People with a lower-leg amputation who walk slowly, indoors and for short distances outside, need a foot that feels safe as the heel lands and on uneven ground. We supply prosthetic clinics and want a passive prosthetic foot with a footshell, in size 25, for the left side. It has to settle flat quickly after heel strike, give sideways on rough paving, and still support the user over the toes. It should look like a natural foot when the shoe is off.

Each foot travels by parcel to a prosthetist, who fits it to the shin tube and tunes the heel to the user's weight without taking the foot out of its shell. Feet that click, loosen or lose their setting come back to us, so there must be no free play at the ankle. Sweat, damp shoes and splashes are normal; bathing is not.

The foot must carry the standard modular male pyramid (faces at 15°, on a dome of 25 mm radius) for the four-screw receiver of a 30 mm tube.

| Need | Target or limit |
|---|---|
| Yearly volume | 6,000 |
| Length in the shoe | 250 mm at most |
| Sole to top of dome | 80 mm at most |
| Shoe heel at which the pyramid stands upright | 10 mm |
| User | up to 100 kg; 1,200 N on the pyramid in walking |
| Forefoot strength, ISO 10328 P5 | 2,240 N proof, 3,360 N ultimate |
| Forefoot endurance | 2 million cycles at 1,330 N |
| Forefoot drop at heel strike | at least 5° |
| Side tilt | at least 5° each way |
| Heel firmness range, at equal sink | at least 25% |
| Hand torque on the heel setting | 3 N·m without damage |
| Mass with shell | 505 g at most |

## Design

## Two load cases pull the ankle opposite ways

Positions are measured from the pyramid's axis. At toe-off, 1,200 N acts under the toes, 139 mm ahead, so the pyramid sees 1,200 × 0.139 = 167 N·m. The ankle must hardly give. At heel strike the load acts about 29 mm behind, and the ankle must give 5° or more. So I want a soft stop one way and a firm one the other, with sideways freedom in both.

| Ankle | Result |
|---|---|
| One-piece flexing keel | Side tilt must come from twisting a keel that also carries 3,360 N at the toes |
| Cross pin with rubber bumpers | Forefoot drops, but there is no side tilt |
| Upper body rocking on an elastomer bearing, tied by webbing | Moves every way, with no sliding pin to wear or click |

I take the third.

## Where the ankle rocks

The tie that stops toe-up sits 18 mm behind the pyramid. With the bearing directly below the pyramid, the tie would carry 1,200 × 139/18 = 9.3 kN in walking. With the bearing 52.5 mm ahead, it carries 1,200 × 86.5/70.5 = 1.47 kN, and 4.1 kN at the ultimate load. In walking the bearing takes 2.67 kN, or 3.1 MPa over its 872 mm² top.

The tie is a loop of webbing round two hardened 6 mm pins. A bolt would be as strong but would resist tilt and twist. The loop is taut at rest against a squeezed heel module, so there is no dead travel when new.

At heel strike the module pushes up about 55 mm behind the bearing, while the load acts 81.5 mm behind it. That lifts the nose with 1,200 × 26.5/55 ≈ 580 N. A strap round nose and plate, drawn to 700 N before its ends are welded, holds the joint closed with its two sides: up to 1,400 N when new, less friction. That more than 580 N is left after creep isn't shown yet. An ASA cover keeps it in its groove.

## A heel that can be tuned through the sole

Exchangeable wedges would mean taking the shell off. Squeezing the main cushion harder would tilt the pyramid. Instead, a second foam column hangs from a screw in the body's tail, clear of the plate by whatever is left of the screw's 4.5 mm travel.

The module and bearing give about 440 N·m/rad. The column adds 58 N/mm × (90.1 mm)² = 470 N·m/rad once it lands: at once at the firm end, after 4.5/90.1 = 0.05 rad (2.9°) at the soft one. With the module's preload of about 150 N added, the load for a heel sink of 6.4 mm is about 680 N soft and 970 N firm.

A 3 mm hex key reaches the screw through shell, heel pad, plate and column. A plug across the thread brakes it; at either end of the travel part of it leaves the thread, so its hold there is to be tested. The screw's head ends the firm setting and the pressure plate below ends the soft one.

## The plate under the toes

| Plate | At the ultimate load |
|---|---|
| Short-fibre polyamide | Breaks near 200 MPa; this outline asks about 370 MPa |
| Aluminium 6061-T6 | Yields near 275 MPa |
| Long-fibre composite | Strong and lighter, but the band's window and the column's cup cut its fibres, and the lay-up must change thickness all along |
| Aluminium 7075-T6 | Yields at 440 to 500 MPa |

I choose 7075-T6 and accept its mass. The plate is about 208 mm long, 3 mm thick at the tip, 14.5 mm at the strap and 7.9 mm at the heel. A trough below leaves two rails where the bending is greatest. The peak is estimated at 130 MPa in walking.

A 208 × 47 × 24 mm block weighs 657 g against about 160 g for the plate, so at 6,000 a year I forge rather than mill. That asks for draft, rounded edges and a parting line near the top edge.

## A hard pyramid in a light body

Set screws would dent an aluminium pyramid, and a whole body in steel would be too heavy. So a hardened steel pyramid is pressed into a forged 6061-T6 body: a 21.5 mm collar 0.06 mm tight and a 13 mm stem 0.04 mm tight. An M8 screw draws it onto the shoulder, and a dowel keeps its faces square to the foot.

## Pieces, materials and processes

| Piece | Material | Process |
|---|---|---|
| Plate | Aluminium 7075-T6 | Drop forged, drilled, anodised |
| Upper body | Aluminium 6061-T6 | Drop forged, turned, milled, drilled, anodised |
| Pyramid | Stainless steel 420 | Turned, milled, hardened, ground |
| Heel screw | Stainless steel 304 | Turned from cold-drawn bar, broached, cross drilled |
| Pressure plate | Stainless steel 303 | Turned and tapped |
| Front bearing, heel pad | Rubber | Compression moulded |
| Heel module, heel column, ball pad | Foam | Foamed in shut moulds |
| Strap, rear band | Fabric webbing | Cut; welded or sewn into loops |
| Strap cover | ASA | Injection moulded |
| Footshell, cap | TPU | Injection moulded |

Bought: M8 × 20 countersunk screw, 2.5 × 6 mm dowel, two 6 mm dowel pins and the locking plug. The foot is passive, so there are no motors, cables or hoses.

## Holding the foot in its shell

Four ribs, each 7 mm wide, carry the plate's toe and close round its tip. They press with about 1.6 MPa in walking. Four more ribs carry the heel pad, and noses snap over the plate's heel. The shell's sole slopes by 6° and the foot sits tipped forward by 2° in it, so the pyramid is upright at a 4° slope. Over the 143 mm or so from heel to ball, that is a 10 mm shoe heel.

## Assembly and service

1. Put the lower pin through the rear band, pass the band up through the plate and bond the pin.
2. Bond the bearing and heel module to the plate.
3. Fit the dowel, pyramid and its screw to the body, then the heel screw with its plug, the pressure plate and the column.
4. Lower the body over the band, press the heel together and insert the upper pin.
5. Wind, tension and weld the strap; bond its cover.
6. Bond on both pads. Snap the cap into the shell.

The prosthetist pulls off the cap, pushes the foot into the shell toe first and snaps the cap back in. Shell and cap can be replaced; the bonded ankle is not opened in service.

## Check against the brief

| Target | Verdict |
|---|---|
| 6,000 a year | Met by the chosen processes; cost not costed |
| Length 250 mm | Met, about 246 mm |
| Sole to dome 80 mm | Met, about 72 mm |
| Upright on a 10 mm heel | Met |
| 1,200 N walking | To be tested; plate estimated at 130 MPa |
| 2,240 and 3,360 N | To be tested; plate estimated at 370 MPa at ultimate |
| 2 million cycles | To be tested |
| Forefoot drop 5° | To be tested, since foam stiffens as it is squeezed; at constant rates 5° takes about 1,070 N when firm |
| Side tilt 5° | To be tested: the foot has room for 6° each way in the shell, and a receiver up to 40 mm across has it in the cap; a wider one may meet the soft cap on the inner side |
| Firmness range 25% | To be tested; estimated at 970/680 = 1.43, or 43% |
| 3 N·m on the setting | To be tested: about 160 MPa shear in the screw's 5 mm neck, so the bar is cold drawn; at the soft stop the torque also tries to unscrew the pressure plate, which threadlocker must hold |
| No free play at the ankle | To be tested: strap and band creep and foam takes a set, so play must be measured after the 2 million cycles, and the preload raised if any shows |
| Sweat, damp shoes, splashes | To be tested: the aluminium is anodised and the other steel stainless, but the M8 screw is only zinc-plated and needs a tougher coating or a seal |
| Standard pyramid | Met as drawn: faces at 15° on a dome of 25 mm radius |
| Natural look | Drawn with five toes, nails and a skin tone; the clinics must judge a sample |
| Mass 505 g | Missed: about 600 g estimated |

The metal plate is the main reason for the extra mass; a carbon-fibre one of the same size would win back about 70 g. That leaves 530 g, so before release I need the buyer's answer: is 600 g acceptable, or shall we develop the carbon-fibre plate, at a higher price and with its strength to be proved anew, and look for the last 25 g in shell and upper body? The model has neither the carbon-fibre plate nor that last saving. Other weak spots:

- A toe load 9 mm further forward raises the plate's ultimate stress to an estimated 420 MPa, close to yield. Where the ISO 10328 load acts on this foot must be settled before release; if it is that far forward, the plate's rails must be made higher.
- The body's arch may yield locally at the ultimate load. How far must be worked out, and the arch thickened if it can't carry 3,360 N.
- The cap's opening is about 26 mm from the pyramid's axis on the inner side. At 6° of tilt the axis moves about 5.7 mm there, which leaves 26 − 5.7 = 20.3 mm, enough for a receiver 40 mm across. An opening at 20 mm would leave 14.3 mm, and a normal receiver would press on the soft cap. Before release the widest receiver the clinics fit must be measured. If it is over 40 mm, the shell's collar must be widened too, since the cap's skirt, about 26.5 mm from the axis, leaves the opening no more room; the model has no such wider collar. The 5° must be tried each way with the widest receiver fitted, and the cap, only about 7 mm wide beside the opening, must still snap tight.

design.py (build123d, millimetres) builds the pieces and their assembly, and ends with product, the parts list, where each made piece names the folder of its shop programs. Its other words: bodies: what moves as one, the first standing still; joins: how the copies of a body hold; joints: a tree, each at 0 in the pose drawn; holds_by: the pair that keeps a setting, or hand, or load; stops: copies that meet at the end of a range; springs: their two ends; order: each copy with the way it comes from, and how far; show: about six seconds of the product at work; slings: cloth or cord fast to two bodies; bends: pressed aside as the other moves; in_place: wound, tied or threaded where it sits; limbs: a latch, tab or flap that bends as part of its piece; carries: the load of its use; yearly: how many are made in a year; spec: the ratings, loads, sizes and flows of such a product; turn: leaves its place by turning; drives: what moves each axis. Part 1 of 2:

FILE: design.py
"""Passive multiaxial prosthetic foot, size 25, with its left footshell.

Sizes are given as the foot stands in a shoe: x runs from toe to heel with 0 at the pyramid, z is up from the ball.
"""

import math
from bisect import bisect
from functools import cache
from itertools import accumulate

from build123d import *


LEAN = 6
FOOT_DROP, SHELL_DROP = 8, 9.7
SHELL_AT = (2, 121.5)
LEAD_IN = 0.4

# ---- Elastomers
BEARING_PRELOAD, MODULE_PRELOAD = 0.8, 1.5  # made so much higher than strap and rear band let them stand
CELLULAR_DENSITY = {"Ball pad": 0.45, "Heel module": 0.45}  # g/cm3 of polyurethane, with a modulus of 2 MPa

# ---- Plate
PLATE_OUTLINE = [(-159.2, 0), (-157.3, 6.3), (-150, 14.2), (-133, 21.5), (-112, 23.8), (-96, 22.8), (-81, 20.2), (-68, 18.3), (-54, 17.8),
                 (-40, 18.6), (-22, 20.5), (-8, 21.1), (10, 20), (23, 18), (39, 14.8), (46.5, 9.8), (48.8, 0)]  # x, half width
PLATE_TOP = [(-175, 15.7), (-160, 15.5), (-145, 15.5), (-130, 15.9), (-110, 17.2), (-96, 18.9), (-82, 21.6), (-70, 25), (-60, 28.1), (-46, 31.4), (-30, 33), (-12, 33.5)]
PLATE_BOTTOM = [(-175, 12.9), (-150, 12), (-136, 11.2), (-110, 10.1), (-96, 9.7), (-82, 9.9), (-70, 11.4), (-58, 14.1), (-43, 17.8), (-22, 22.5), (-2, 25), (18, 25.6)]
DECK_Z, SOLE_Z, PLATE_END = PLATE_TOP[-1][1], PLATE_BOTTOM[-1][1], 65  # both faces run level into the heel
PLATE_EDGE_R, PLATE_UNDER_R, PLATE_DRAFT, PLATE_OUTLINE_Z = 0.8, 1.5, 3, 28
FOREFOOT_ROOT, FOREFOOT_BEND = (-66, 0, 19), 4  # the ultimate load of 3360 N under the toes lifts the tip about so far
# One trough underneath leaves two rails that follow the bending moment: half width and height of its ceiling at each step
TROUGH_ROWS = [(4, 8.6), (5, 13.4), (6.6, 16.2), (6.8, 18.6), (5.6, 21), (4.4, 24.2), (5.2, 27), (7, 29.3), (8.4, 30), (9.6, 29.6), (9.6, 23.4)]
TROUGH_X, TROUGH_STEP, TROUGH_R = -116, 12, 2.5

# ---- Front joint
PIVOT = (-52.5, 0, 32.4)
TOE_DOWN, TOE_UP, SIDE_TILT, TWIST = 6, 2, 6, 2  # ranges about the pivot
BEARING_TILT = 6.5
BEARING_L, BEARING_W, BEARING_T = 41.5, 24, 6.6
BEARING_SPIGOT, BEARING_FOOT, BEARING_SEAT = (28, 12, 3), (35, 18), 1.2
STRAP_AT, STRAP_TILT, STRAP_W, STRAP_T = (-53.6, 0, 32.4), 13, 13, 2
STRAP_CORNERS = [(18.4, -16.8, 2.4), (18.6, -2.4, 10), (8.8, 14.4, 8)]  # inside: y, height, radius; it lies in the waist of the plate, which has no groove
STRAP_LAP, LAP_GAP = 30, 0.04  # its ends are welded over each other under the plate
GROOVE_PLAY, GROOVE_RAMP = 0.4, 4.5
COVER_AT, COVER_TILT = (-56.3, 0, 49.1), 16
COVER_L, COVER_W, COVER_T = 25.6, 14, 1.5
PEG_D, PEG_L, PEG_HOLE_L, PEG_PITCH, PEG_PLAY = 2.5, 4, 5, 20.4, 0.3

# ---- Upper body
BODY_ROWS = [  # x, half width, height of the forging seam, half width and height of the shoulder, crown, shoulder radius
    (-74.4, 1.6, 34.4, 1.2, 36.6, 37.2, 0.8),
    (-74.1, 5.2, 34.4, 4.4, 40.6, 42.4, 3),
    (-71.3, 10, 34.7, 9.4, 44.4, 45.8, 6),
    (-65, 13, 35.4, 12.4, 46, 47, 7.5),
    (-56, 13.4, 36.5, 12.6, 48.2, 49.2, 7),
    (-47, 13.6, 38, 12.8, 51, 51.6, 5.5),
    (-38, 15, 42, 13.6, 55, 56, 5.5),
    (-29, 18.4, 48.5, 17, 60, 61.6, 4.5),
    (-19, 22, 54.5, 20.6, 64, 64.6, 2.5),
    (-6, 23.4, 56.5, 22.2, 64.2, 64.5, 2),
    (8, 22.8, 57.5, 21.8, 64.2, 64.5, 2),
    (22, 19.2, 58, 18.4, 64.3, 64.6, 2),
    (34, 13.8, 58.5, 13, 63.8, 64.8, 2.5),
    (43, 8.4, 59, 7.8, 62.8, 64, 3),
    (46.4, 4.2, 59.2, 3.6, 62, 62.8, 1.8),
    (46.8, 1.4, 59.2, 1.1, 60.4, 60.8, 0.7),
]
BODY_KINK_X, BODY_UNDER_Z, TAIL_UNDER_Z = -34, 50, 52.6
BODY_ARCH = [(-30.5, 43.3), (-26, 47.2), (-17, BODY_UNDER_Z)]
TAIL_STEP = (27, 32)
ROOF_X, ROOF_BASE, ROOF_RIDGE, ROOF_H, ROOF_R = -3, (26, 32), (15, 22), 3, 8  # hollow that centres the heel module
RIDGE_X = -0.5  # the hollow's front is a long, well-rounded ramp, since rollover stretches the underside there
NOSE_RIM_H, NOSE_RIM_PROUD, NOSE_RIM_SHIFT, NOSE_RIM_END = 1.5, 0.35, 0.5, -48
FORGE_DRAFT, FORGE_R = 7, 2

# Modular male pyramid on its R25 dome, for the four-screw receiver of a 30 mm tube
DOME_R, DOME_Z, DOME_D = 25, 49.8, 39.6
DOME_BLEND = (21.4, 63.3, 4)  # its foot runs out into the body: radius and height there, radius of the blend
PYRAMID_TOP_Z, PYRAMID_D, PYRAMID_CHAMFER, PYRAMID_R, PYRAMID_BORE = 83, 20, 1.7, 3, 5
NECK_AF, NECK_Z, FACE_ANGLE, FLARE_ANGLE, NECK_R = 12.6, 74.8, 15, 36, 2.6
SEAT_D, SEAT_LEAD, COLLAR_Z = 21.5, 0.7, 72.8
# Collar and stem are pressed into one stepped seat, and drawn down on its shoulder by a screw from below
PYRAMID_SEAT_Z, STEM_SEAT_D, STEM_SEAT_Z, STEM_END_PLAY = 64.5, 13, 58.4, 0.2
COLLAR_TIGHT, STEM_TIGHT = 0.06, 0.04  # ground to 0.01, in bores of H6
STEM_BORE, STEM_ROOT_R, STEM_LEAD, PRESS_LEAD_ANGLE = 8.2, 0.6, 0.7, 30
BOLT_D, BOLT_PITCH, BOLT_L, BOLT_HEAD_D, BOLT_SOCKET = 8, 1.25, 20, 17.92, (5, 3.8)  # ISO 10642 M8 x 20, class 10.9, at 28 N m
BOLT_Z, BOLT_HOLE_D, BOLT_SINK_D = 53.2, 9, 20
BOLT_TAP_L, BOLT_TAP_DRILL, DRILL_POINT = 11, (6.8, 13), 140  # from the shoulder
DOWEL_D, DOWEL_L, DOWEL_HOLE_D, DOWEL_Y = 2.5, 6, 2.6, 9.3  # in the seat's shoulder and in a keyway of the collar, it keeps the faces square to the foot

# ---- Heel module
MODULE_OUTLINE = [(-21.2, 0), (-21, 8), (-20, 14), (-16, 16.8), (-3, 17.8), (10, 17.2), (20, 15.8), (24.5, 14), (26.5, 8), (27, 0)]
BEAD_OUTLINE = [(-19.6, 0), (-19.6, 9), (-19.4, 16), (-16.5, 18.8), (-5, 19.8), (4, 19.6), (7.4, 18.4), (8, 12), (8, 0)]
BEAD_PROFILE = [(0, -0.7), (1.3, 0), (3.9, 0), (5.2, -0.8), (5.8, -2.6)]  # height, how far in
TAB_BASE, TAB_TOP, TAB_H = [(8.8, 19.3), (23.8, 17.2)], [(8.8, 16.9), (23.6, 13.8)], 4.6
RIB_Z, RIB_PITCH, RIB_COUNT, RIB_DEPTH = 39.6, 1.3, 7, 0.45
WINDOW_X, WINDOW_Z, WINDOW_L, WINDOW_H = 16.8, 42.2, 13.6, 6.2
CELL_SIZE, CELL_X, CELL_PITCH, CELL_H = (10.5, 10), -4.5, 14.5, 13  # four chambers let it give
KEY_D, KEY_L = 3.4, 2

# ---- Rear band: a taut loop that holds the heel springs squeezed and takes the pull of rollover
BAND_X, BAND_W, BAND_T, BAND_LAP = 18, 13, 1.5, 24  # polyethylene sling webbing of 11 kN; five bar tacks in the lap hold 7 kN
BAND_EYE_PLAY, BAND_PLAY, BAND_SWAY = 0.3, 0.8, 2  # round the pins, beside the band, and where it leans with tilt and twist
BAND_POCKET_Z, BAND_POCKET_R, BAND_MOUTH = 61.4, 2.2, 1
PIN_D, PIN_PLAY, PIN_LEAD = 6, 0.1, 1.2  # hardened dowel pins, ISO 8734
PIN_UPPER_L, PIN_UPPER_Z, PIN_MOUTH = 30, 56.5, (21, 9)  # the mouth of its hole: y, diameter
PIN_LOWER_L, PIN_LOWER_Z = 24, SOLE_Z

# ---- Heel setting: the column hangs under the screw, clear of its cup's floor by what is left of the screw's travel.
# The heel gives 440 N m/rad on module and bearing alone, and 910 once the column lands: at once when firm, after 2.9 degrees when soft
SET_X = 37.6
SCREW_D, SCREW_PITCH, SCREW_TURNS, SCREW_TAP_DRILL = 8, 0.75, 6, 7.3  # M8 x 0.75
SCREW_L, HEAD_D, HEAD_T, HEAD_BORE_D = 11.3, 8.8, 1.2, 9
SCREW_RELIEF = (6.9, 1.3)  # diameter, length
STUB_D, STUB_TAP_DRILL, STUB_RELIEF = 6, 5.3, (5, 1.3)  # M6 x 0.75 for the pressure plate
SOCKET_AF, SOCKET_L, SOCKET_DRILL, KEY_HOLE_D = 3, 4.5, (2.9, 5.5), 5  # hex key from below, through sole, plate and column
PLUG_D, PLUG_L, PLUG_HOLE_D, PLUG_Z = 2.5, 8.4, 2.3, 5.2  # a plug across the screw brakes it in its thread
PLUG_ROOM = (3.3, 2.2, 118)  # its ends bulge into both mouths of the hole: diameter, depth, drill point
FLANGE_D, FLANGE_T, HUB_D, HUB_L, HUB_PLAY = 14.4, 1.5, 8, 3, 0.5  # the pressure plate, a flanged nut
SPOT_D, SPOT_DEPTH = 20, 1.1  # its stop, spot-faced right across the end of the forged tail
COLUMN_RIBS = [(35.2, 14.4), (38.2, 14.4), (41.4, 15.8), (45, 17.8), (48.6, 15)]  # height, diameter
COLUMN_WAIST, COLUMN_FOOT_D = 12.6, 11.4
CUP_D, CUP_DEPTH = 15, 5.9  # it guides the column's foot, and has room for the ribs that sink into it

# ---- Pads
BALL_PAD_SIDE = [(-121.5, 7.6), (-113, 3.8), (-103, 0.6), (-93, -1.4), (-83, -1.7), (-72, -0.2), (-63, 3.4), (-58.5, 7.4), (-55.6, 12)]
BALL_PAD_OUTLINE = [(-121, 0), (-120.5, 12), (-117, 19.2), (-103, 21.6), (-84, 21.4), (-70, 19.2), (-61, 17.9), (-57.6, 16.2), (-56.6, 11), (-56.5, 0)]
PAD_RIM, PAD_RECESS, PAD_EDGE_R = 4.8, 2.6, 2
HEEL_PAD_SIDE = [(3.5, 21.8), (11, 16), (17, 12.9), (26, 10.3), (34, 11), (38, 13.8), (39, 17.5), (37, 22), (31, 29), (15, 34), (0, 29)]
HEEL_LIP = (30, 42.5, 24, 3)  # from, to, width, thickness
HEEL_PAD_W, HEEL_PAD_EDGE_R = 26, 3
HEEL_SCOOP, HEEL_SCOOP_AT, HEEL_SCOOP_DEPTH = (20, 7.6), (25, 18.8), 2.4

# ---- Footshell: control profiles from the footprint (x, y) over the side (x, y, z) to the collar (x, y)
SHELL_PROFILES = [
    [(46, 1.5), (49, 3, 15.5), (55.5, 3, 19.5), (60, 3, 30), (58.5, 3, 40), (55.5, 2.5, 49), (52, 2, 59), (48, 2, 70), (44.5, 2, 80), (42, 3)],  # back of the heel
    [(39, 16), (43, 20, 15), (48, 23.5, 19), (50.5, 26, 29), (49, 24.5, 40), (46.5, 22, 49.5), (43.5, 19.5, 59.5), (40.5, 18, 70.5), (38, 16.5, 80.5), (36.5, 16)],  # inner heel
    [(17.5, 20), (18, 24, 12.5), (20.5, 30, 16.5), (22, 33, 26), (21.5, 32, 38), (20.5, 30, 48), (19, 29, 58.5), (18.5, 28, 69.5), (18, 28, 80), (18.5, 28)],
    [(-9.5, 12), (-10.5, 21, 9.5), (-11.5, 31, 14.5), (-11.5, 36.5, 24.5), (-10.5, 37, 36), (-9.5, 37, 47), (-9, 37, 58), (-7, 37, 69), (-4.5, 37.5, 80), (-2, 38.5)],  # inner ankle
    [(-40.5, 9.5), (-43, 20, 6), (-45, 31, 12), (-46.5, 38.5, 21.5), (-44, 39, 33), (-40, 38, 45), (-35.5, 36.5, 56), (-30.5, 35.5, 68.5), (-25.5, 35.5, 79.5), (-20.5, 35.5)],  # arch
    [(-69, 18), (-75, 28, 2.5), (-79, 37, 7), (-81, 41, 16.5), (-78, 39.5, 27.5), (-70.5, 36, 40), (-60.5, 33, 53), (-51, 30.5, 67), (-43, 29, 78.5), (-35.5, 28.5)],
    [(-89.5, 26.5), (-104, 33, -0.5), (-112, 41, 3), (-116.5, 44.5, 12.5), (-112, 41, 24), (-98.5, 35, 36), (-83.5, 29, 48.5), (-69, 25.5, 64), (-55.5, 23, 78), (-46, 21.5)],  # inner ball
    [(-98.5, 25), (-127.5, 31, -1), (-146, 37, 4), (-152.5, 41.5, 13), (-147, 37, 23), (-124.5, 32, 33), (-101.5, 25, 44), (-81, 20.5, 60.5), (-65, 18, 76.5), (-52.5, 16.5)],
    [(-102, 21), (-143, 26, -1), (-177, 32.5, 5.5), (-186, 37.5, 17), (-177, 31, 22.5), (-147.5, 27.5, 29), (-117, 22, 38.5), (-89.5, 16.5, 57), (-70.5, 13.5, 74.5), (-57.5, 12)],  # side of the big toe
    [(-103.5, 15.5), (-148, 18.5, -1), (-188.5, 21, 4.5), (-194.5, 23, 16), (-185, 20.5, 25), (-156, 20.5, 27.5), (-126, 18.5, 35), (-94, 13.5, 54.5), (-73.5, 9.5, 73.5), (-60.5, 7.5)],  # big toe
    [(-104, 8), (-148.5, 10, -1), (-186.5, 9.5, 3.5), (-191, 8.5, 13.5), (-182, 8.5, 23), (-157, 10, 26), (-131.5, 13, 32), (-97.5, 8.5, 53), (-75.5, 5, 72.5), (-62.5, 3)],  # first cleft
    [(-104, -1), (-147.5, -3.5, -1), (-185.5, -6, 2), (-189.5, -6.5, 10.5), (-182, -6, 20.5), (-155.5, -4, 24), (-130.5, -3.5, 28), (-99, -1, 50.5), (-76, -0.5, 72), (-63, -1.5)],  # second cleft
    [(-103.5, -9), (-143, -15, -1), (-177, -17.5, 2), (-181, -18.5, 10.5), (-172.5, -17, 19.5), (-152.5, -16.5, 21.5), (-129.5, -17, 23.5), (-98, -10.5, 46), (-75, -6.5, 70.5), (-62, -5.5)],  # third cleft
    [(-103, -17.5), (-136.5, -25.5, -1), (-163, -29.5, 2), (-165.5, -30.5, 10.5), (-156.5, -28.5, 18.5), (-144.5, -28, 19), (-125.5, -28, 20.5), (-94.5, -19, 41.5), (-72.5, -13.5, 68), (-60, -10)],  # fourth cleft
    [(-100.5, -25.5), (-126.5, -33, -1), (-146.5, -38.5, 2.5), (-151, -41, 9), (-144.5, -38, 16), (-132.5, -36, 18), (-113, -34, 22), (-86, -25, 41), (-66.5, -19.5, 67), (-54, -16.5)],  # little toe
    [(-93.5, -30), (-108, -37.5, -0.5), (-115.5, -44, 1.5), (-118, -47, 8.5), (-115, -44, 15), (-107, -40.5, 20), (-93.5, -36, 27.5), (-73, -29, 44), (-57.5, -25, 67.5), (-45.5, -22.5)],  # outer ball
    [(-73, -26.5), (-79, -33.5, 2), (-81.5, -41.5, 5), (-82.5, -44.5, 12), (-80.5, -42.5, 19), (-76, -40, 27), (-67, -36.5, 36), (-54.5, -32.5, 50), (-43, -29.5, 69.5), (-32, -29.5)],
    [(-42.5, -15.5), (-45, -18.5, 6), (-46, -27.5, 12), (-45.5, -34.5, 19.5), (-44.5, -36, 27), (-41.5, -36, 34.5), (-36.5, -35.5, 44.5), (-29, -34, 56.5), (-21, -34, 73), (-14.5, -35)],  # outer ankle
    [(-9.5, -16.5), (-10.5, -17.5, 9.5), (-9, -24, 14), (-7.5, -31, 23), (-6.5, -32.5, 32), (-4.5, -32, 41), (-2.5, -31, 51), (-0.5, -30.5, 62), (0.5, -30, 76), (2, -30)],
    [(18, -18.5), (19, -19, 12.5), (21.5, -23.5, 16.5), (24.5, -28, 26), (24.5, -27, 36), (23.5, -25, 45), (22.5, -23, 55.5), (21.5, -21, 66.5), (20.5, -20, 78.5), (19.5, -18.5)],
    [(38.5, -13), (40.5, -13, 14.5), (45.5, -16, 19.5), (49.5, -18, 29.5), (48, -17, 39), (46, -15.5, 48), (43.5, -14, 58.5), (40, -12.5, 69.5), (37.5, -11, 80.5), (35, -10)],  # outer heel
]
COLLAR_TOP, SHELL_WALL = 90, 2.4  # wall
CLEFTS = [(10, 1, 0.55, 1.1), (11, 0.5, 0.55, 1), (12, 0.45, 0.55, 1), (13, 0.45, 0.55, 1)]  # profile, reach into the toe on each side, depth factor
CLEFT_DEPTH = [(0, 0), (0, 0), (4, 1.5), (7, 0), (3, -4), (0, -3), (0, 0), (0, 0), (0, 0), (0, 0)]  # back and up, at each point of a profile
CLEFT_END = 6.2
SWELLS = [((-138, 28, 31), 13, (0, 0, 1.5)), ((-161, 27, 27), 12, (0, 0, -1.2)), ((-176, 27, 24), 10, (0, 0.3, 1.5)), ((-119, 24, 37), 9, (0, 0, -0.6)),
          ((-100, -33, 28), 15, (0, -0.9, 0.9)), ((-68, -27, 50), 17, (0, -0.9, 0.6))]  # knuckles and muscles: middle, radius, lift
NAILS = [((-180.8, 19, 21.6), 17, 19, 22), ((-184, -1.2, 16), 11.5, 8.8, 42), ((-179.8, -12.2, 15), 11.5, 8, 45),
         ((-170, -22.8, 13.6), 9.5, 6.2, 45), ((-155.8, -33.6, 12.6), 8, 5.2, 45)]  # middle, length, width, slope
NAIL_SINK = (0.1, 0, -0.9)
SEAM_Z, SEAM_TILT = 10.2, 3.5  # the mould's seam round the toes falls toward the little toe
SEAM_H, SEAM_PROUD, SEAM_SPAN = 0.7, 0.25, (7, 14.5)  # it shows between these profiles
TOE_ROOM = [(0, 0), (0, 0), (7, 0.4), (9, -0.5), (6, -2.6), (0, -1.8), (0, 0), (0, 0), (0, 0), (0, 0)]  # the hollow keeps clear of the clefts
# Where the foot's origin lies once it is pushed into the shell: the pyramid stands upright on a shoe heel of 10 mm,
# and the tail has room for all of its tilt and twist between the walls, and for toe-up under the ledge
FITTED_AT, FITTED_TILT = (-10, 2, 6.2), 2
HEEL_SEAT, HEEL_SEAT_X, HEEL_SEAT_PITCH, HEEL_SEAT_RIBS = (26, 4.8), 28, 6.4, 4  # ribs that carry the heel pad
CLASP_T, CLASP_X, CLASP_Y, CLASP_NOSE, CLASP_PLAY = 3.6, 31, 9, 2, 0.4  # ribs that hold the plate at the heel
BED_RIBS, BED_RIB_T, BED_PITCH, BED_BASE_Z = 4, 7, 9, 5  # broad ribs on a raised floor carry the plate's toe
BED_END_X, BED_RAMP = -125, 45  # they reach from the tip to the top of a ramp
TOE_LIP_X, TOE_LIP_FLARE = -149, 35  # from here on they close round the toe, behind a flared mouth
SOLE_HOLE_D = 8  # lets the hex key reach the heel screw with the shell on
HEEL_LEDGE = ((41, 3, 79.5), 17, 3)  # lies over the foot's tail, clear of its stroke: middle, radius, half height

# ---- Connection cap
CAP_T = 3
# The opening lies close inside the skirt at both sides, to clear a receiver 40 mm across at full side tilt
CAP_OPENING = [(26, 4), (23.5, 12), (17, 18.3), (8, 24.5), (-2, 28.3), (-11, 29.2), (-20, 27), (-30, 22.6), (-40, 17), (-46.5, 8), (-48, -1), (-46, -8.5), (-40, -15.5),
               (-30, -21), (-20, -24.2), (-11, -25.8), (-3, -24.5), (7, -19), (17, -12.5), (23.5, -4)]
CAP_MARKS, CAP_MARK = (-55.5, 31), (6, 0.7, 0.3)
CAP_NICKS, CAP_NICK = [(25.2, 0), (-11, 29.2), (-48, 0), (-11, -25.8)], (1.6, 0.8)  # on the edge of the opening: diameter, depth
COLLAR_RIM, SKIRT_T, SKIRT_BARB, SKIRT_H = 5, 1.6, 0.8, 5.2  # the skirt snaps under the rim of the collar


FOOT = Pos(0, 0, -FOOT_DROP) * Rot(0, LEAN, 0)
FLOOR = Plane(FOOT.inverse())
SHELL = Pos(*SHELL_AT, -SHELL_DROP) * Rot(0, LEAN, 0)
FITTED = Pos(FITTED_AT) * Rot(0, -FITTED_TILT, 0)
SEAM_PLACE = Pos(0, 0, SEAM_Z) * Rot(SEAM_TILT, 0, 0)
BEARING_PLACE = Pos(PIVOT) * Rot(0, -BEARING_TILT, 0)
STRAP_PLACE = Pos(STRAP_AT) * Rot(0, -STRAP_TILT, 0)
COVER_PLACE = Pos(COVER_AT) * Rot(0, -COVER_TILT, 0)
ROOF_Z = BODY_UNDER_Z + ROOF_H
COLLAR_D, STEM_D = SEAT_D + COLLAR_TIGHT, STEM_SEAT_D + STEM_TIGHT
STEM_L = PYRAMID_SEAT_Z - STEM_SEAT_Z - STEM_END_PLAY
SEAT_MOUTH_Z = DOME_Z + math.sqrt(DOME_R ** 2 - (SEAT_D / 2) ** 2)
BOLT_SINK_Z = BOLT_Z - (BOLT_SINK_D - BOLT_HEAD_D) / 2
DOWEL_AT = (0, DOWEL_Y, PYRAMID_SEAT_Z - DOWEL_L / 2)
KEYWAY_R, KEYWAY_END = DOWEL_Y - DOWEL_D / 2 - 0.3, DOWEL_L / 2
BAND_R = PIN_D / 2 + BAND_EYE_PLAY
BAND_ROOM_L, BAND_ROOM_X = 2 * BAND_R + 3 * BAND_T + 2 * BAND_PLAY, BAND_X + (BAND_T + LAP_GAP) / 2
BAND_ROOM, BAND_SLOT = (BAND_ROOM_L, BAND_W + 2 * BAND_SWAY), (BAND_ROOM_L, BAND_W + 2 * BAND_PLAY)
HEAD_Z = SCREW_L - HEAD_T
SCREW_TRAVEL, STUB_L = SCREW_TURNS * SCREW_PITCH, FLANGE_T + HUB_L
HEAD_STOP_Z = TAIL_UNDER_Z + HEAD_Z - SCREW_TRAVEL
CUP_Z = DECK_Z - CUP_DEPTH
COLUMN_FOOT_Z, COLUMN_TOP_Z = CUP_Z + SCREW_TRAVEL, TAIL_UNDER_Z - FLANGE_T


def tan(degrees):
    return math.tan(math.radians(degrees))


def drill_point(diameter):
    return diameter / 2 * tan(90 - DRILL_POINT / 2)


def floor_z(x, drop):
    return drop / math.cos(math.radians(LEAN)) + x * tan(LEAN)


def blend(points, t, closed=False):
    """The point at t on the smooth curve (cubic B-spline) that these control points steer; an open one reaches its end points."""
    if closed:
        k = math.floor(t)
        four = [points[(k + i) % len(points)] for i in (-1, 0, 1, 2)]
    else:
        k = min(int(t), len(points) - 2)
        before, after = ([2 * a - b for a, b in zip(points[i], points[j])] for i, j in ((0, 1), (-1, -2)))
        four = [before, *points, after][k:k + 4]
    f = t - k
    weights = ((1 - f) ** 3, 3 * f ** 3 - 6 * f * f + 4, -3 * f ** 3 + 3 * f * f + 3 * f + 1, f ** 3)
    return tuple(sum(w * v for w, v in zip(weights, column)) / 6 for column in zip(*four))


def even_steps(points_at, end, count):
    """Places from 0 to end between which the points travel equally far: a loft through uneven sections bulges."""
    places = [end * k / 300 for k in range(301)]
    fine = [points_at(t) for t in places]
    run = [0, *accumulate(sum(map(math.dist, a, b)) for a, b in zip(fine, fine[1:]))]
    inner = [(bisect(run, s) - 1, s) for s in (run[-1] * k / count for k in range(1, count))]
    return [0, *(places[i] + places[1] * (s - run[i]) / (run[i + 1] - run[i]) for i, s in inner), end]


def both_sides(half):
    """A whole outline, counterclockwise from its rear end, from its half."""
    return [*half[::-1], *((x, -y) for x, y in half[1:-1])]


def ring(points, z, grow=0.0, flanks=0.0):
    """A closed outline at height z through counterclockwise points, moved outward by grow, and by flanks at the sides only."""
    flat = [Vector(x, y, z) for x, y in points]
    sides = [b - a for a, b in zip(flat, flat[1:] + flat[:1])]
    out = [(a.normalized() * b.length + b.normalized() * a.length).cross(Vector(0, 0, 1)).normalized() for a, b in zip(sides[-1:] + sides, sides)]
    along = [sum(s.length for s in sides[:k]) for k in range(len(sides) + 1)]
    moved = [p + n * (grow + flanks * n.Y ** 2) for p, n in zip(flat, out)]
    return Wire([Edge.make_spline(moved + moved[:1], tangents=[Vector(0, 0, 1).cross(out[0])] * 2, parameters=along, scale=False)])


def walled(points, *levels):
    """A solid on that outline, with straight walls between levels (z, grow, flanks)."""
    return Solid.make_loft([ring(points, *level) for level in levels], ruled=True)


def bordered(points, grow):
    """A face that reaches by grow beyond an open counterclockwise curve through the points, and is closed by a straight line."""
    ways = [(b - p).normalized() + (p - a).normalized() for a, p, b in zip(points, points[1:], points[2:])]
    moved = [p + way.cross(Vector(0, 0, 1)).normalized() * grow for p, way in zip(points[1:], ways)]
    return Face(Wire([Edge.make_spline(moved), Edge.make_line(moved[-1], moved[0])]))


def drafted(sketch, height, draft):
    """The faces of a level sketch, raised by height; they narrow upward by draft degrees."""
    solids = []
    for face in sketch.sketch.faces():
        prism = Solid.extrude(face, (0, 0, height))
        walls = [f for f in prism.faces() if abs(f.normal_at().Z) < 0.5]
        solids.append(prism.draft(walls, Plane(face.center()), draft))
    return solids


def slab(profile, lift=0.0):
    """All that lies under a face of the plate, lifted so far."""
    points = [(x, z + lift) for x, z in profile]
    with BuildLine(Plane.XZ) as side:
        Spline(points, tangents=[Vector(*points[1]) - Vector(*points[0]), (1, 0)])
        Polyline(points[-1], (PLATE_END, points[-1][1]), (PLATE_END, -20), (points[0][0], -20), points[0])
    return Solid.make_loft([Pos(0, y, 0) * side.wire() for y in (-40, 40)], ruled=True)


# ---------------------------------------------------------------- webbing

def webbing(corners, thickness, width, plane):
    """A strip that lies outside a line through corners (a, b, inside radius), which turns left at each."""
    ends = [Vector(a, b) for a, b, *_ in corners]
    right = [(q - p).normalized().cross(Vector(0, 0, 1)) for p, q in zip(ends, ends[1:])]
    mitres = [right[0], *((a + b) / (1 + a.dot(b)) for a, b in zip(right, right[1:])), right[-1]]
    radii = [c[2] for c in corners[1:-1]]
    outside = [p + m * thickness for p, m in zip(ends, mitres)]
    with BuildPart() as part:
        with BuildSketch(plane):
            with BuildLine():
                FilletPolyline(ends, radius=radii)
                FilletPolyline(outside, radius=[r + thickness for r in radii])
                Line(ends[0], outside[0])
                Line(ends[-1], outside[-1])
            make_face()
        extrude(amount=width / 2, both=True)
    return part.part


STRAP_LOOP = [*STRAP_CORNERS, *((-y, z, r) for y, z, r in STRAP_CORNERS[::-1])]
STRAP_UNDER = STRAP_CORNERS[0][1] - STRAP_T - LAP_GAP
STRAP_PATH = [(-STRAP_LAP / 2, STRAP_UNDER), (STRAP_LOOP[0][0], STRAP_UNDER, STRAP_LOOP[0][2]), *STRAP_LOOP[1:], (STRAP_LAP / 2, STRAP_LOOP[0][1])]
BAND_Z = PIN_UPPER_Z - BAND_EYE_PLAY  # both eyes bear on their pins
BAND_LOWER_R = BAND_R + (BAND_T + LAP_GAP) / 2
BAND_TURN = PIN_LOWER_Z - PIN_D / 2 + BAND_LOWER_R - BAND_Z
BAND_START, BAND_END = (BAND_TURN - BAND_LAP) / 2, (BAND_TURN + BAND_LAP) / 2


def make_strap():
    return webbing(STRAP_PATH, STRAP_T, STRAP_W, Plane.YZ)


def make_rear_band():
    """A loop round both pins, with its ends sewn over each other on the rear side."""
    with BuildPart() as band:
        with BuildSketch(Plane.XZ):
            with BuildLine():
                for t in (0, BAND_T):
                    inner, outer = BAND_R + t, 2 * BAND_LOWER_R - BAND_R + t
                    Line((inner, BAND_START), (inner, 0))
                    CenterArc((0, 0), inner, 0, 180)
                    Line((-inner, 0), (-inner, BAND_TURN))
                    CenterArc((BAND_LOWER_R - BAND_R, BAND_TURN), BAND_LOWER_R + t, 180, 180)
                    Line((outer, BAND_TURN), (outer, BAND_END))
                Line((BAND_R, BAND_START), (BAND_R + BAND_T, BAND_START))
                Line((outer - BAND_T, BAND_END), (outer, BAND_END))
            make_face()
        extrude(amount=BAND_W / 2, both=True)
    return band.part


def strap_relief(*levels):
    """What is taken from the nose for the strap: all outside its loop, which opens by grow at each level (along the foot, grow)."""
    with BuildSketch(Plane.YZ) as inside:
        with BuildLine():
            FilletPolyline([c[:2] for c in STRAP_LOOP], radius=[c[2] for c in STRAP_LOOP], close=True)
        make_face()
    loop = inside.sketch.face().outer_wire()
    saddle = Solid.make_loft([Pos(x, 0, 0) * loop.transform_geometry(Matrix([[1, 0, 0, 0], [0, 1 + grow / 14, 0, 0], [0, 0, 1 + grow / 15, 0]])) for x, grow in levels], ruled=True)
    first, last = levels[0][0] + 0.01, levels[-1][0] - 0.01
    return STRAP_PLACE * (Solid.make_box(last - first, 80, 80, Plane((first, -40, -40))) - saddle)


# ---------------------------------------------------------------- plate and pads

def bearing_foot(play=0.0):
    with BuildPart() as foot:
        with BuildSketch(Plane(BEARING_PLACE)):
            SlotOverall(BEARING_FOOT[0] + 2 * play, BEARING_FOOT[1] + 2 * play)
        extrude(amount=-14, taper=10)
        add(slab(PLATE_TOP, -BEARING_SEAT), mode=Mode.SUBTRACT)
    return foot.part


@cache
def trough():
    """It runs out gently at both ends."""
    depth = 16
    with BuildPart() as hollow:
        for k, (half, ceiling) in enumerate(TROUGH_ROWS):
            with BuildSketch(Plane.YZ.offset(TROUGH_X + k * TROUGH_STEP)):
                with Locations((0, ceiling)):
                    Trapezoid(2 * (half + depth * tan(FORGE_DRAFT)), depth, 90 - FORGE_DRAFT, align=(Align.CENTER, Align.MAX))
                fillet(vertices().group_by(Axis.Y)[-1], TROUGH_R)
        loft()
    return hollow.part


def plate_sinkings():
    """The window of the rear band, which flares upward, and the cup of the heel column"""
    with BuildPart() as sinkings:
        with BuildSketch(Plane((BAND_ROOM_X, 0, SOLE_Z - 1))):
            RectangleRounded(*BAND_SLOT, 1.5)
        with BuildSketch(Plane((BAND_ROOM_X, 0, DECK_Z + 1))):
            RectangleRounded(BAND_ROOM[0] + 2 * BAND_MOUTH, BAND_ROOM[1] + 2 * BAND_MOUTH, 2.5)
        loft()
        with BuildSketch(Plane((SET_X, 0, CUP_Z))):
            Circle(CUP_D / 2)
        extrude(amount=CUP_DEPTH + 1, taper=-FORGE_DRAFT)
        fillet(sinkings.edges(Select.LAST).filter_by(GeomType.CIRCLE).sort_by(Axis.Z)[0], FORGE_R)
    return sinkings.part


def lower_pin_bed(length):
    """Half of it lies in the plate, which takes the band's pull, and half in the heel pad."""
    with BuildPart() as bed:
        with BuildSketch(Plane.XZ):
            with Locations((BAND_ROOM_X, PIN_LOWER_Z)):
                Circle(PIN_D / 2 + PIN_PLAY)
        extrude(amount=length / 2, both=True)
    return bed.part


@cache
def plate_forging():
    with BuildPart() as plate:
        add(walled(both_sides(PLATE_OUTLINE), *((z, (z - PLATE_OUTLINE_Z) * tan(PLATE_DRAFT)) for z in (5, 40))))
        add(slab(PLATE_TOP), mode=Mode.INTERSECT)
        add(slab(PLATE_BOTTOM), mode=Mode.SUBTRACT)
        for side, radius in ((-1, PLATE_UNDER_R), (1, PLATE_EDGE_R)):
            faces = [f for f in plate.faces() if side * f.normal_at().Z > 0.8]
            fillet([e for f in faces for e in f.edges() if e.geom_type != GeomType.LINE], radius)
        add(trough(), mode=Mode.SUBTRACT)
        add(bearing_foot(0.1), mode=Mode.SUBTRACT)
        add(plate_sinkings(), mode=Mode.SUBTRACT)
        add(lower_pin_bed(PIN_LOWER_L + 0.8), mode=Mode.SUBTRACT)
    return plate.part


def make_plate():
    with BuildPart() as plate:
        add(plate_forging())
        with Locations((SET_X, 0, DECK_Z)):
            Hole(KEY_HOLE_D / 2)
        with Locations((CELL_X, 0, DECK_Z)), GridLocations(CELL_PITCH, 0, 2, 1):  # they locate the heel module
            Hole(KEY_D / 2)
    return plate.part


def rocker(side, lift=0.0):
    """A pad's side view, lifted so far, across the foot and up into the plate."""
    points = [(x, z + lift) for x, z in side]
    with BuildPart() as part:
        with BuildSketch(Plane.XZ):
            with BuildLine():
                Spline(points)
                Polyline(points[-1], (points[-1][0], DECK_Z), (points[0][0], DECK_Z), points[0])
            make_face()
        extrude(amount=30, both=True)
    return part.part


def make_ball_pad():
    """Cellular polyurethane. A tongue on top fills the plate's trough, so that it bears all over."""
    outline = both_sides(BALL_PAD_OUTLINE)
    with BuildPart() as recess:
        add(rocker(BALL_PAD_SIDE, PAD_RIM))
        add(walled(outline, *((z, 1, -1 - PAD_RECESS) for z in (-5, 40))), mode=Mode.SUBTRACT)
    with BuildPart() as pad:
        add(walled(outline, (-5, 0), (30, 0)))
        add(rocker(BALL_PAD_SIDE), mode=Mode.INTERSECT)
        fillet(pad.faces().sort_by(Axis.Z)[0].edges(), PAD_EDGE_R)
        add(recess.part, mode=Mode.SUBTRACT)
        add(slab(PLATE_BOTTOM) + trough(), mode=Mode.INTERSECT)
        split(bisect_by=FLOOR)
    return pad.part


def heel_pad_hollows():
    """The slot that the rear band sinks into at heel strike, the bed of its pin, and the notch for the hex key"""
    with BuildPart() as hollows:
        with BuildSketch(Plane((BAND_ROOM_X, 0, 5))):
            RectangleRounded(BAND_SLOT[0] - BAND_PLAY, BAND_SLOT[1] - BAND_PLAY, 0.5)
        with BuildSketch(Plane.XY.offset(5)):
            SlotCenterPoint((SET_X + 5, 0), (SET_X, 0), KEY_HOLE_D)
        extrude(amount=30, taper=-1)
        add(lower_pin_bed(HEEL_PAD_W + 2))
    return hollows.part


def make_heel_pad():
    with BuildPart() as pad:
        with BuildSketch(Plane.XZ):
            with BuildLine():
                Spline(HEEL_PAD_SIDE, periodic=True)
            make_face()
        extrude(amount=HEEL_PAD_W / 2, both=True)
        fillet([e for f in pad.faces().filter_by(Plane.XZ) for e in f.edges()], HEEL_PAD_EDGE_R)
        for side in (1, -1):
            with BuildSketch(Plane((HEEL_SCOOP_AT[0], side * (HEEL_PAD_W / 2 - HEEL_SCOOP_DEPTH), HEEL_SCOOP_AT[1]), (1, 0, 0), (0, side, 0))):
                Ellipse(HEEL_SCOOP[0] / 2 - 2, HEEL_SCOOP[1] / 2 - 1.2)
            with BuildSketch(Plane((HEEL_SCOOP_AT[0], side * (HEEL_PAD_W / 2 + 0.5), HEEL_SCOOP_AT[1]), (1, 0, 0), (0, side, 0))):
                Ellipse(HEEL_SCOOP[0] / 2, HEEL_SCOOP[1] / 2)
            loft(mode=Mode.SUBTRACT)
        with BuildSketch(Plane(((HEEL_LIP[0] + HEEL_LIP[1]) / 2, 0, SOLE_Z - HEEL_LIP[3]))):
            RectangleRounded(HEEL_LIP[1] - HEEL_LIP[0], HEEL_LIP[2], 3)
        extrude(amount=HEEL_LIP[3] + 1, taper=-20)
        add(slab(PLATE_BOTTOM), mode=Mode.INTERSECT)
        add(heel_pad_hollows(), mode=Mode.SUBTRACT)
        split(bisect_by=FLOOR)
    return pad.part


# ---------------------------------------------------------------- front joint

def bearing_spigot(play=0.0):
    with BuildPart() as spigot:
        with BuildSketch(Plane.XY.offset(BEARING_T / 2 - 0.5)):
            SlotOverall(BEARING_SPIGOT[0] + 2 * play, BEARING_SPIGOT[1] + 2 * play)
        extrude(amount=BEARING_SPIGOT[2] + 0.5, taper=10)
        fillet(spigot.edges().group_by(Axis.Z)[-1], FORGE_R)
    return spigot.part


def make_front_bearing():
    with BuildPart() as bearing:
        with BuildSketch(Plane.XY.offset(-BEARING_T / 2)):
            SlotOverall(BEARING_L, BEARING_W)
        extrude(amount=BEARING_T + BEARING_PRELOAD)
        fillet(bearing.edges().group_by(Axis.Z)[0], 0.5)
        add(BEARING_PLACE.inverse() * slab(PLATE_TOP), mode=Mode.SUBTRACT)
        add(bearing_spigot())
        add(BEARING_PLACE.inverse() * bearing_foot())
    return bearing.part


def make_strap_cover():
    with BuildPart() as cover:
        with BuildSketch():
            SlotOverall(COVER_L, COVER_W)
        extrude(amount=COVER_T, taper=2)
        fillet(cover.edges().group_by(Axis.Z)[-1], 0.6)
        with BuildSketch():
            with GridLocations(PEG_PITCH, 0, 2, 1):
                Circle((PEG_D - PEG_PLAY) / 2)
        extrude(amount=-PEG_L)
        chamfer(cover.edges().group_by(Axis.Z)[0], 0.4)
    return cover.part


# ---------------------------------------------------------------- upper body and pyramid

def body_section(x, half, seam, shoulder_half, shoulder, crown, r):
    """Upper and lower half of one section; below the seam it leans in, and runs on past the underside."""
    top = [(half, seam), ((2 * half + shoulder_half) / 3, (2 * seam + shoulder - r) / 3), (shoulder_half + 0.06 * r, shoulder - r), (shoulder_half, shoulder),
           (shoulder_half - r, shoulder + (crown - shoulder) * min(1.6 * r / shoulder_half, 0.9)), (0.3 * (shoulder_half - r), crown)]
    poles = [(x, y, z) for y, z in top] + [(x, -y, z) for y, z in top[::-1]]
    spans = len(poles) - 3
    upper = Edge.make_bspline(poles, [0] * 3 + list(range(spans + 1)) + [spans] * 3, 3)
    deep = 13.5 * math.tanh(half / 9)
    narrow = half - deep * (0.1 + 0.25 / (1 + math.exp((25 - x) / 8)))
    low = [(x, -half, seam), (x, -narrow, seam - deep), (x, narrow, seam - deep), (x, half, seam)]
    return Wire([upper, *(Edge.make_line(a, b) for a, b in zip(low, low[1:]))])


def body_rows():
    return [blend(BODY_ROWS, t) for t in even_steps(lambda t: [blend(BODY_ROWS, t)[:2]], len(BODY_ROWS) - 1, 48)]


@cache
def under_body():
    """All that lies under the body: the seat of the bearing, the arch, the seat of the module and the step to the tail."""
    seat = lambda x: (x, PIVOT[2] + BEARING_T / 2 / math.cos(math.radians(BEARING_TILT)) + (x - PIVOT[0]) * tan(BEARING_TILT))
    tail = TAIL_UNDER_Z - SPOT_DEPTH
    with BuildPart() as under:
        with BuildSketch(Plane.XZ):
            with BuildLine():
                Spline(seat(BODY_KINK_X), *BODY_ARCH, tangents=[(1, 1.8), (1, 0)])
                Polyline(BODY_ARCH[-1], (TAIL_STEP[0], BODY_UNDER_Z), (TAIL_STEP[1], tail), (60, tail), (60, 0), (-85, 0), seat(-85), seat(BODY_KINK_X))
            make_face()
        extrude(amount=40, both=True)
        with BuildSketch(Plane((ROOF_X, 0, BODY_UNDER_Z))):
            RectangleRounded(*ROOF_BASE, 7)
        with BuildSketch(Plane((RIDGE_X, 0, ROOF_Z))):
            RectangleRounded(*ROOF_RIDGE, 4)
        loft()
        fillet(under.edges().filter_by_position(Axis.Z, ROOF_Z - 0.1, ROOF_Z + 0.1), ROOF_R)
    return under.part


def dome(stock=0.0):
    rim, (foot_r, foot_z, blend_r) = (DOME_D / 2, DOME_Z + math.sqrt(DOME_R ** 2 - DOME_D ** 2 / 4)), DOME_BLEND
    edge = (rim[0] - stock * tan(FORGE_DRAFT), rim[1] + stock)
    with BuildPart() as part:
        with BuildSketch(Plane.YZ):
            with BuildLine():
                RadiusArc((0, DOME_Z + DOME_R + stock), edge, DOME_R)
                if stock:
                    Line(edge, rim)
                RadiusArc(rim, (foot_r, foot_z), -blend_r)
                Polyline((foot_r, foot_z), (rim[0], rim[1] - 4), (0, rim[1] - 4), (0, DOME_Z + DOME_R + stock))
            make_face()
        revolve(axis=Axis.Z)
    return part.part


def nose_rim():
    """The low rim round the foot of the nose, over the bearing."""
    side = [(x - PIVOT[0], half) for x, half, *_ in body_rows() if x < NOSE_RIM_END]
    points = [Vector(x / math.cos(math.radians(BEARING_TILT)), y) for x, y in [*side[::-1], *((x, -y) for x, y in side)]]
    with BuildPart() as rim:
        with BuildSketch(Plane(BEARING_PLACE).offset(BEARING_T / 2 - 1)):
            add(Pos(NOSE_RIM_SHIFT, 0) * bordered(points, NOSE_RIM_PROUD))
        extrude(amount=NOSE_RIM_H + 1)
    return rim.part


@cache
def body_forging(stock=0.0):
    """The body as it leaves the dies, with that stock on the dome."""
    with BuildPart() as body:
        add(Solid.make_loft([body_section(*row) for row in body_rows()]))
        add(nose_rim())
        add(under_body(), mode=Mode.SUBTRACT)
        add(dome(stock))
        half = STRAP_W / 2 + GROOVE_PLAY
        add(strap_relief((-half - 2.4, 6), (-half - 0.7, 0.6), (-half, 0), (half, 0), (half + 0.9, 0.5), (half + GROOVE_RAMP, 7)), mode=Mode.SUBTRACT)
        add(BEARING_PLACE * bearing_spigot(0.1), mode=Mode.SUBTRACT)
        with BuildSketch(Plane(COVER_PLACE)):
            SlotOverall(COVER_L + 0.6, COVER_W + 0.6)
        extrude(amount=4, taper=-35, mode=Mode.SUBTRACT)
    return body.part

@cache
def make_upper_body():
    with BuildPart() as body:
        add(body_forging())
        # stepped seat of the pyramid, with its lead-ins, its screw and its dowel
        with Locations((0, 0, PYRAMID_TOP_Z)):
            CounterBoreHole(BOLT_HOLE_D / 2, SEAT_D / 2, PYRAMID_TOP_Z - PYRAMID_SEAT_Z)
        with Locations((0, 0, PYRAMID_SEAT_Z)):
            CounterSinkHole(STEM_SEAT_D / 2, STEM_SEAT_D / 2 + STEM_LEAD, PYRAMID_SEAT_Z - STEM_SEAT_Z, 90)
        with Locations((0, 0, SEAT_MOUTH_Z)):
            CounterSinkHole(SEAT_D / 2, SEAT_D / 2 + SEAT_LEAD, 1, 90)
        with Locations(Plane((0, 0, BOLT_SINK_Z), z_dir=(0, 0, -1))):
            CounterSinkHole(BOLT_HOLE_D / 2, BOLT_SINK_D / 2, 10, 90)
        with Locations((0, DOWEL_Y, PYRAMID_SEAT_Z)):
            Hole(DOWEL_HOLE_D / 2, DOWEL_L / 2)
        # thread of the heel screw, between the spot face and the counterbore that end its travel
        with BuildSketch(Plane((SET_X, 0, TAIL_UNDER_Z))):
            Circle(SPOT_D / 2)
        extrude(amount=-5, mode=Mode.SUBTRACT)
        with Locations(Plane((SET_X, 0, TAIL_UNDER_Z), z_dir=(0, 0, -1))):
            CounterSinkHole(SCREW_D / 2, SCREW_D / 2 + LEAD_IN, 20, 90)
        with BuildSketch(Plane((SET_X, 0, HEAD_STOP_Z))):
            Circle(HEAD_BORE_D / 2)
        extrude(amount=10, mode=Mode.SUBTRACT)
        # pocket of the rear band, with a flared mouth
        with BuildSketch(Plane((BAND_ROOM_X, 0, BAND_POCKET_Z))):
            RectangleRounded(*BAND_ROOM, BAND_POCKET_R)
        extrude(amount=-15, mode=Mode.SUBTRACT)
        with BuildSketch(Plane((BAND_ROOM_X, 0, BODY_UNDER_Z + BAND_MOUTH))):
            RectangleRounded(*BAND_ROOM, BAND_POCKET_R)
        extrude(amount=-BAND_MOUTH - 0.5, taper=-45, mode=Mode.SUBTRACT)
        with Locations(Plane((BAND_X, PIN_MOUTH[0], PIN_UPPER_Z), z_dir=(0, 1, 0))):  # the pin goes in from the inner side
            CounterSinkHole((PIN_D + PIN_PLAY) / 2, PIN_MOUTH[1] / 2, PIN_MOUTH[0] + PIN_UPPER_L / 2, 90)
        with Locations(COVER_PLACE):
            with GridLocations(PEG_PITCH, 0, 2, 1):
                Hole(PEG_D / 2, PEG_HOLE_L)
    return body.part


def pyramid_face():
    """Corners (x, z) of the notch that makes one face, from above the top to beyond the collar; z is 0 at the seat."""
    neck, out = NECK_Z - PYRAMID_SEAT_Z, COLLAR_D / 2 + 1
    top = PYRAMID_TOP_Z - PYRAMID_SEAT_Z + 1
    return [(NECK_AF / 2 + (top - neck) * tan(FACE_ANGLE), top), (NECK_AF / 2, neck), (out, neck - (out - NECK_AF / 2) * tan(FLARE_ANGLE))]


def make_pyramid():
    """z is 0 at the shoulder between collar and stem. The screw runs free through the stem and bites in the collar."""
    top, collar, r = PYRAMID_TOP_Z - PYRAMID_SEAT_Z, COLLAR_Z - PYRAMID_SEAT_Z, PYRAMID_D / 2
    bore_r, tap_r, core_r, core_l = PYRAMID_BORE / 2, BOLT_D / 2, BOLT_TAP_DRILL[0] / 2, BOLT_TAP_DRILL[1]
    collar_r, stem_r, free_r, lead = COLLAR_D / 2, STEM_D / 2, STEM_BORE / 2, LEAD_IN * tan(PRESS_LEAD_ANGLE)
    root, crown = (stem_r, 0), (r, top - PYRAMID_CHAMFER)
    with BuildPart() as pyramid:
        with BuildSketch(Plane.XZ):
            Polygon((free_r + LEAD_IN, -STEM_L), (stem_r - lead, -STEM_L), (stem_r, LEAD_IN - STEM_L), root, (collar_r - lead, 0), (collar_r, LEAD_IN),
                    (collar_r, collar - (collar_r - r)), (r, collar), crown, (r - PYRAMID_CHAMFER, top), (bore_r + LEAD_IN, top), (bore_r, top - LEAD_IN),
                    (bore_r, core_l + drill_point(2 * (core_r - bore_r))), (core_r, core_l), (core_r, BOLT_TAP_L), (tap_r, BOLT_TAP_L), (tap_r, 0),
                    (free_r, 0), (free_r, LEAD_IN - STEM_L), align=None)
            for corner, radius in ((root, STEM_ROOT_R), (crown, PYRAMID_R)):
                fillet(vertices().sort_by_distance(corner)[0], radius)
        revolve(axis=Axis.Z)
        corners = pyramid_face()
        for turn in range(0, 360, 90):
            with BuildSketch(Plane.XZ.rotated((0, 0, turn))):
                with BuildLine():
                    FilletPolyline(corners, radius=NECK_R)
                    Polyline(corners[-1], (corners[-1][0], corners[0][1]), corners[0])
                make_face()
            extrude(amount=COLLAR_D, both=True, mode=Mode.SUBTRACT)
        with BuildSketch(Plane.XZ.offset(-KEYWAY_R)):
            SlotCenterPoint((0, 0), (0, KEYWAY_END), DOWEL_HOLE_D)
        extrude(amount=-COLLAR_D, mode=Mode.SUBTRACT)
    return pyramid.part


def make_pyramid_screw():
    r, head_r = BOLT_D / 2, BOLT_HEAD_D / 2
    with BuildPart() as screw:
        with BuildSketch(Plane.XZ):
            Polygon((0, -BOLT_L), (0.8 * r, -BOLT_L), (r, 0.2 * r - BOLT_L), (r, r - head_r), (head_r, 0), (0, 0), align=None)
        revolve(axis=Axis.Z)
        with BuildSketch():
            RegularPolygon(BOLT_SOCKET[0] / 2, 6, major_radius=False)
        extrude(amount=-BOLT_SOCKET[1], mode=Mode.SUBTRACT)
    return screw.part


# ---------------------------------------------------------------- heel

def module_hollows():
    """Four chambers that are open below, and a slot for the rear band that is open to the rear"""
    with BuildPart() as hollows:
        with BuildSketch(Plane((CELL_X, 0, DECK_Z - 1))) as cells:
            with GridLocations(CELL_PITCH, CELL_PITCH, 2, 2):
                RectangleRounded(*CELL_SIZE, 2.5)
        add(drafted(cells, CELL_H + 1, 1))
        with BuildSketch(Plane((BAND_ROOM_X - BAND_ROOM_L / 2, 0, DECK_Z - 1))) as room:
            RectangleRounded(BAND_ROOM_L + 5, BAND_ROOM[1], 1.5, align=(Align.MIN, Align.CENTER))
        add(drafted(room, ROOF_Z - DECK_Z + 2, 1))
    return hollows.part


def module_keys():
    with BuildPart() as keys:
        with BuildSketch(Plane((CELL_X, 0, DECK_Z))):
            with GridLocations(CELL_PITCH, 0, 2, 1):
                Circle(KEY_D / 2)
        extrude(amount=-KEY_L, taper=3)
    return keys.part


def make_heel_module():
    """Cellular polyurethane, about 100 N/mm."""
    ribs = [(RIB_Z + k * RIB_PITCH / 2, 0, -RIB_DEPTH * (k % 2)) for k in range(2 * RIB_COUNT + 1)]
    with BuildPart() as module:
        add(walled(both_sides(MODULE_OUTLINE), (DECK_Z, 0), *ribs, (ROOF_Z + MODULE_PRELOAD + 1, 0)))
        add(Pos(0, 0, MODULE_PRELOAD) * under_body(), mode=Mode.INTERSECT)
        add(walled(both_sides(BEAD_OUTLINE), *((DECK_Z + h, grow) for h, grow in BEAD_PROFILE)))
        for corners, z in ((TAB_BASE, DECK_Z), (TAB_TOP, DECK_Z + TAB_H)):
            with BuildSketch(Plane.XY.offset(z)):
                Polygon(*corners[::-1], *((x, -y) for x, y in corners), align=None)
                fillet(vertices(), 0.8)
        loft()
        with BuildSketch(Plane.XZ):
            with Locations((WINDOW_X, WINDOW_Z)):
                RectangleRounded(WINDOW_L, WINDOW_H, 2.8)
        extrude(amount=25, both=True, mode=Mode.SUBTRACT)
        add(module_hollows(), mode=Mode.SUBTRACT)
        add(module_keys())
    return module.part


def make_heel_column():
    """A hollow buffer of microcellular polyurethane (0.7 g/cm3, 9 MPa), about 58 N/mm; full toe-down squeezes it by 26% when soft and 50% when firm.
    z is 0 at the plate's deck."""
    foot, top = COLUMN_FOOT_Z - DECK_Z, COLUMN_TOP_Z - DECK_Z
    heights = [z - DECK_Z for z, _ in COLUMN_RIBS]
    waists = [(COLUMN_WAIST / 2, z) for z in (0, *((a + b) / 2 for a, b in zip(heights, heights[1:])))]
    ends = [*waists, (FLANGE_D / 2, top)]
    with BuildPart() as column:
        with BuildSketch(Plane.XZ):
            with BuildLine():
                for (_, d), low, high in zip(COLUMN_RIBS, ends, ends[1:]):
                    Spline(low, (d / 2, (low[1] + high[1]) / 2), high, tangents=[(1, 0.35), (-1, 0.35) if high in waists else (-0.2, 1)])
                Polyline(ends[0], (COLUMN_FOOT_D / 2, foot), (0, foot), (0, top), ends[-1])
            make_face()
        revolve(axis=Axis.Z)
        with Locations((0, 0, top)):
            CounterBoreHole(KEY_HOLE_D / 2, HUB_D / 2, HUB_L + HUB_PLAY)
    return column.part


def make_heel_screw():
    """It goes into the tail from above, and its head ends the firm setting. z is 0 at the shoulder that the pressure plate is screwed against."""
    r, neck_r, neck_z = SCREW_D / 2, SCREW_RELIEF[0] / 2, HEAD_Z - SCREW_RELIEF[1]
    stub_r, relief_r, relief_z = STUB_D / 2, STUB_RELIEF[0] / 2, -STUB_RELIEF[1]
    with BuildPart() as screw:
        with BuildSketch(Plane.XZ):
            Polygon((0, -STUB_L), (stub_r - LEAD_IN, -STUB_L), (stub_r, LEAD_IN - STUB_L), (stub_r, relief_z), (relief_r, relief_z), (relief_r, 0),
                    (r - LEAD_IN, 0), (r, LEAD_IN), (r, neck_z), (neck_r, neck_z), (neck_r, HEAD_Z), (HEAD_D / 2, HEAD_Z), (HEAD_D / 2, SCREW_L), (0, SCREW_L), align=None)
        revolve(axis=Axis.Z)
        with BuildSketch(Plane.XY.offset(-STUB_L)):
            RegularPolygon(SOCKET_AF / 2, 6, major_radius=False)
        extrude(amount=SOCKET_L, mode=Mode.SUBTRACT)
        with BuildSketch(Plane.XY.offset(-STUB_L)):
            Circle(SOCKET_DRILL[0] / 2)
        extrude(amount=SOCKET_DRILL[1], mode=Mode.SUBTRACT)
        room_d, room_l, point = PLUG_ROOM
        for side in (1, -1):
            with Locations(Plane((0, side * (r - room_l), PLUG_Z), z_dir=(0, side, 0))):
                CounterSinkHole(PLUG_HOLE_D / 2, room_d / 2, r, point)
    return screw.part


def make_locking_plug():
    with BuildPart() as plug:
        Cylinder(PLUG_D / 2, PLUG_L)
    return plug.part


def make_pressure_plate():
    """Screwed onto the heel screw with threadlocker. Its flange carries the column, and ends the soft setting against the tail; z is 0 there."""
    with BuildPart() as nut:
        Cylinder(FLANGE_D / 2, FLANGE_T, align=(Align.CENTER, Align.CENTER, Align.MAX))
        Cylinder(HUB_D / 2, STUB_L, align=(Align.CENTER, Align.CENTER, Align.MAX))
        chamfer(nut.edges().filter_by(GeomType.CIRCLE).sort_by(Axis.Z)[0], LEAD_IN)
        Hole(STUB_D / 2)
    return nut.part


def band_pin(length):
    with BuildPart() as pin:
        with Locations((0, 0, PIN_LEAD)):
            Cylinder(PIN_D / 2, length - PIN_LEAD, align=(Align.CENTER, Align.CENTER, Align.MIN))
        fillet(pin.edges().sort_by(Axis.Z)[-1], 0.08 * PIN_D)
        Cone(PIN_D / 2 - PIN_LEAD * tan(15), PIN_D / 2, PIN_LEAD, align=(Align.CENTER, Align.CENTER, Align.MIN))
    return pin.part


def make_upper_band_pin():
    return band_pin(PIN_UPPER_L)


def make_lower_band_pin():
    return band_pin(PIN_LOWER_L)


def make_stem_dowel():
    with BuildPart() as pin:
        Cylinder(DOWEL_D / 2, DOWEL_L, align=(Align.CENTER, Align.CENTER, Align.MIN))
        chamfer(pin.edges().filter_by(GeomType.CIRCLE), DOWEL_D / 10)
    return pin.part


# ---------------------------------------------------------------- footshell and cap

SHELL_NET = [[(*p[0], floor_z(p[0][0], SHELL_DROP)), *p[1:-1], (*p[-1], COLLAR_TOP)] for p in SHELL_PROFILES]
SHELL_LEVELS = len(SHELL_NET[0]) - 1


def cleft_share(u):
    """How much of a cleft's depth the skin has at u (counted in profiles): the toes round off into each cleft."""
    share = 0
    for at, inner, outer, factor in CLEFTS:
        away = (math.hypot(u - at, 0.025) - 0.025) / (inner if u < at else outer)
        if away < 1:
            share += factor * (1 - math.sqrt(1 - 0.94 * (1 - away) ** 2.2)) / (1 - math.sqrt(0.06))
    return share


def shell_section(net, v, stations, toes):
    """The points of one closed section of the shell, at v along its profiles."""
    controls = [blend(profile, v) for profile in net]
    back, up = blend(CLEFT_DEPTH, v)
    fade = min(max(CLEFT_END - v, 0), 1)
    cleft = (back, 0, up * fade * fade * (3 - 2 * fade)) if toes else (0, 0, 0)
    between = min(v, SHELL_LEVELS - v, 1)  # footprint and collar stay flat
    points = []
    for u in stations:
        p = blend(controls, u, closed=True)
        moves = [(cleft, cleft_share(u)), *((lift, between * math.exp(-(math.dist(p, at) / r) ** 2)) for at, r, lift in SWELLS)]
        points.append(tuple(p[i] + sum(move[i] * share for move, share in moves) for i in range(3)))
    return points


def shell_loft(net, stations, toes):
    section = lambda v: shell_section(net, v, stations, toes)
    rings = [Edge.make_spline(section(v), periodic=True, parameters=[*stations, len(net)]) for v in even_steps(section, SHELL_LEVELS, 60)]
    return Solid.make_loft([Wire([edge]) for edge in rings])


SMOOTH_STATIONS = [k / 2 for k in range(2 * len(SHELL_NET))]
TOE_STATIONS = sorted({*SMOOTH_STATIONS, CLEFTS[0][0] - 0.75, CLEFTS[-1][0] + 0.75, *(c[0] + way * d for c in CLEFTS for way in (1, -1) for d in (0.03, 0.08, 0.17, 0.32))})
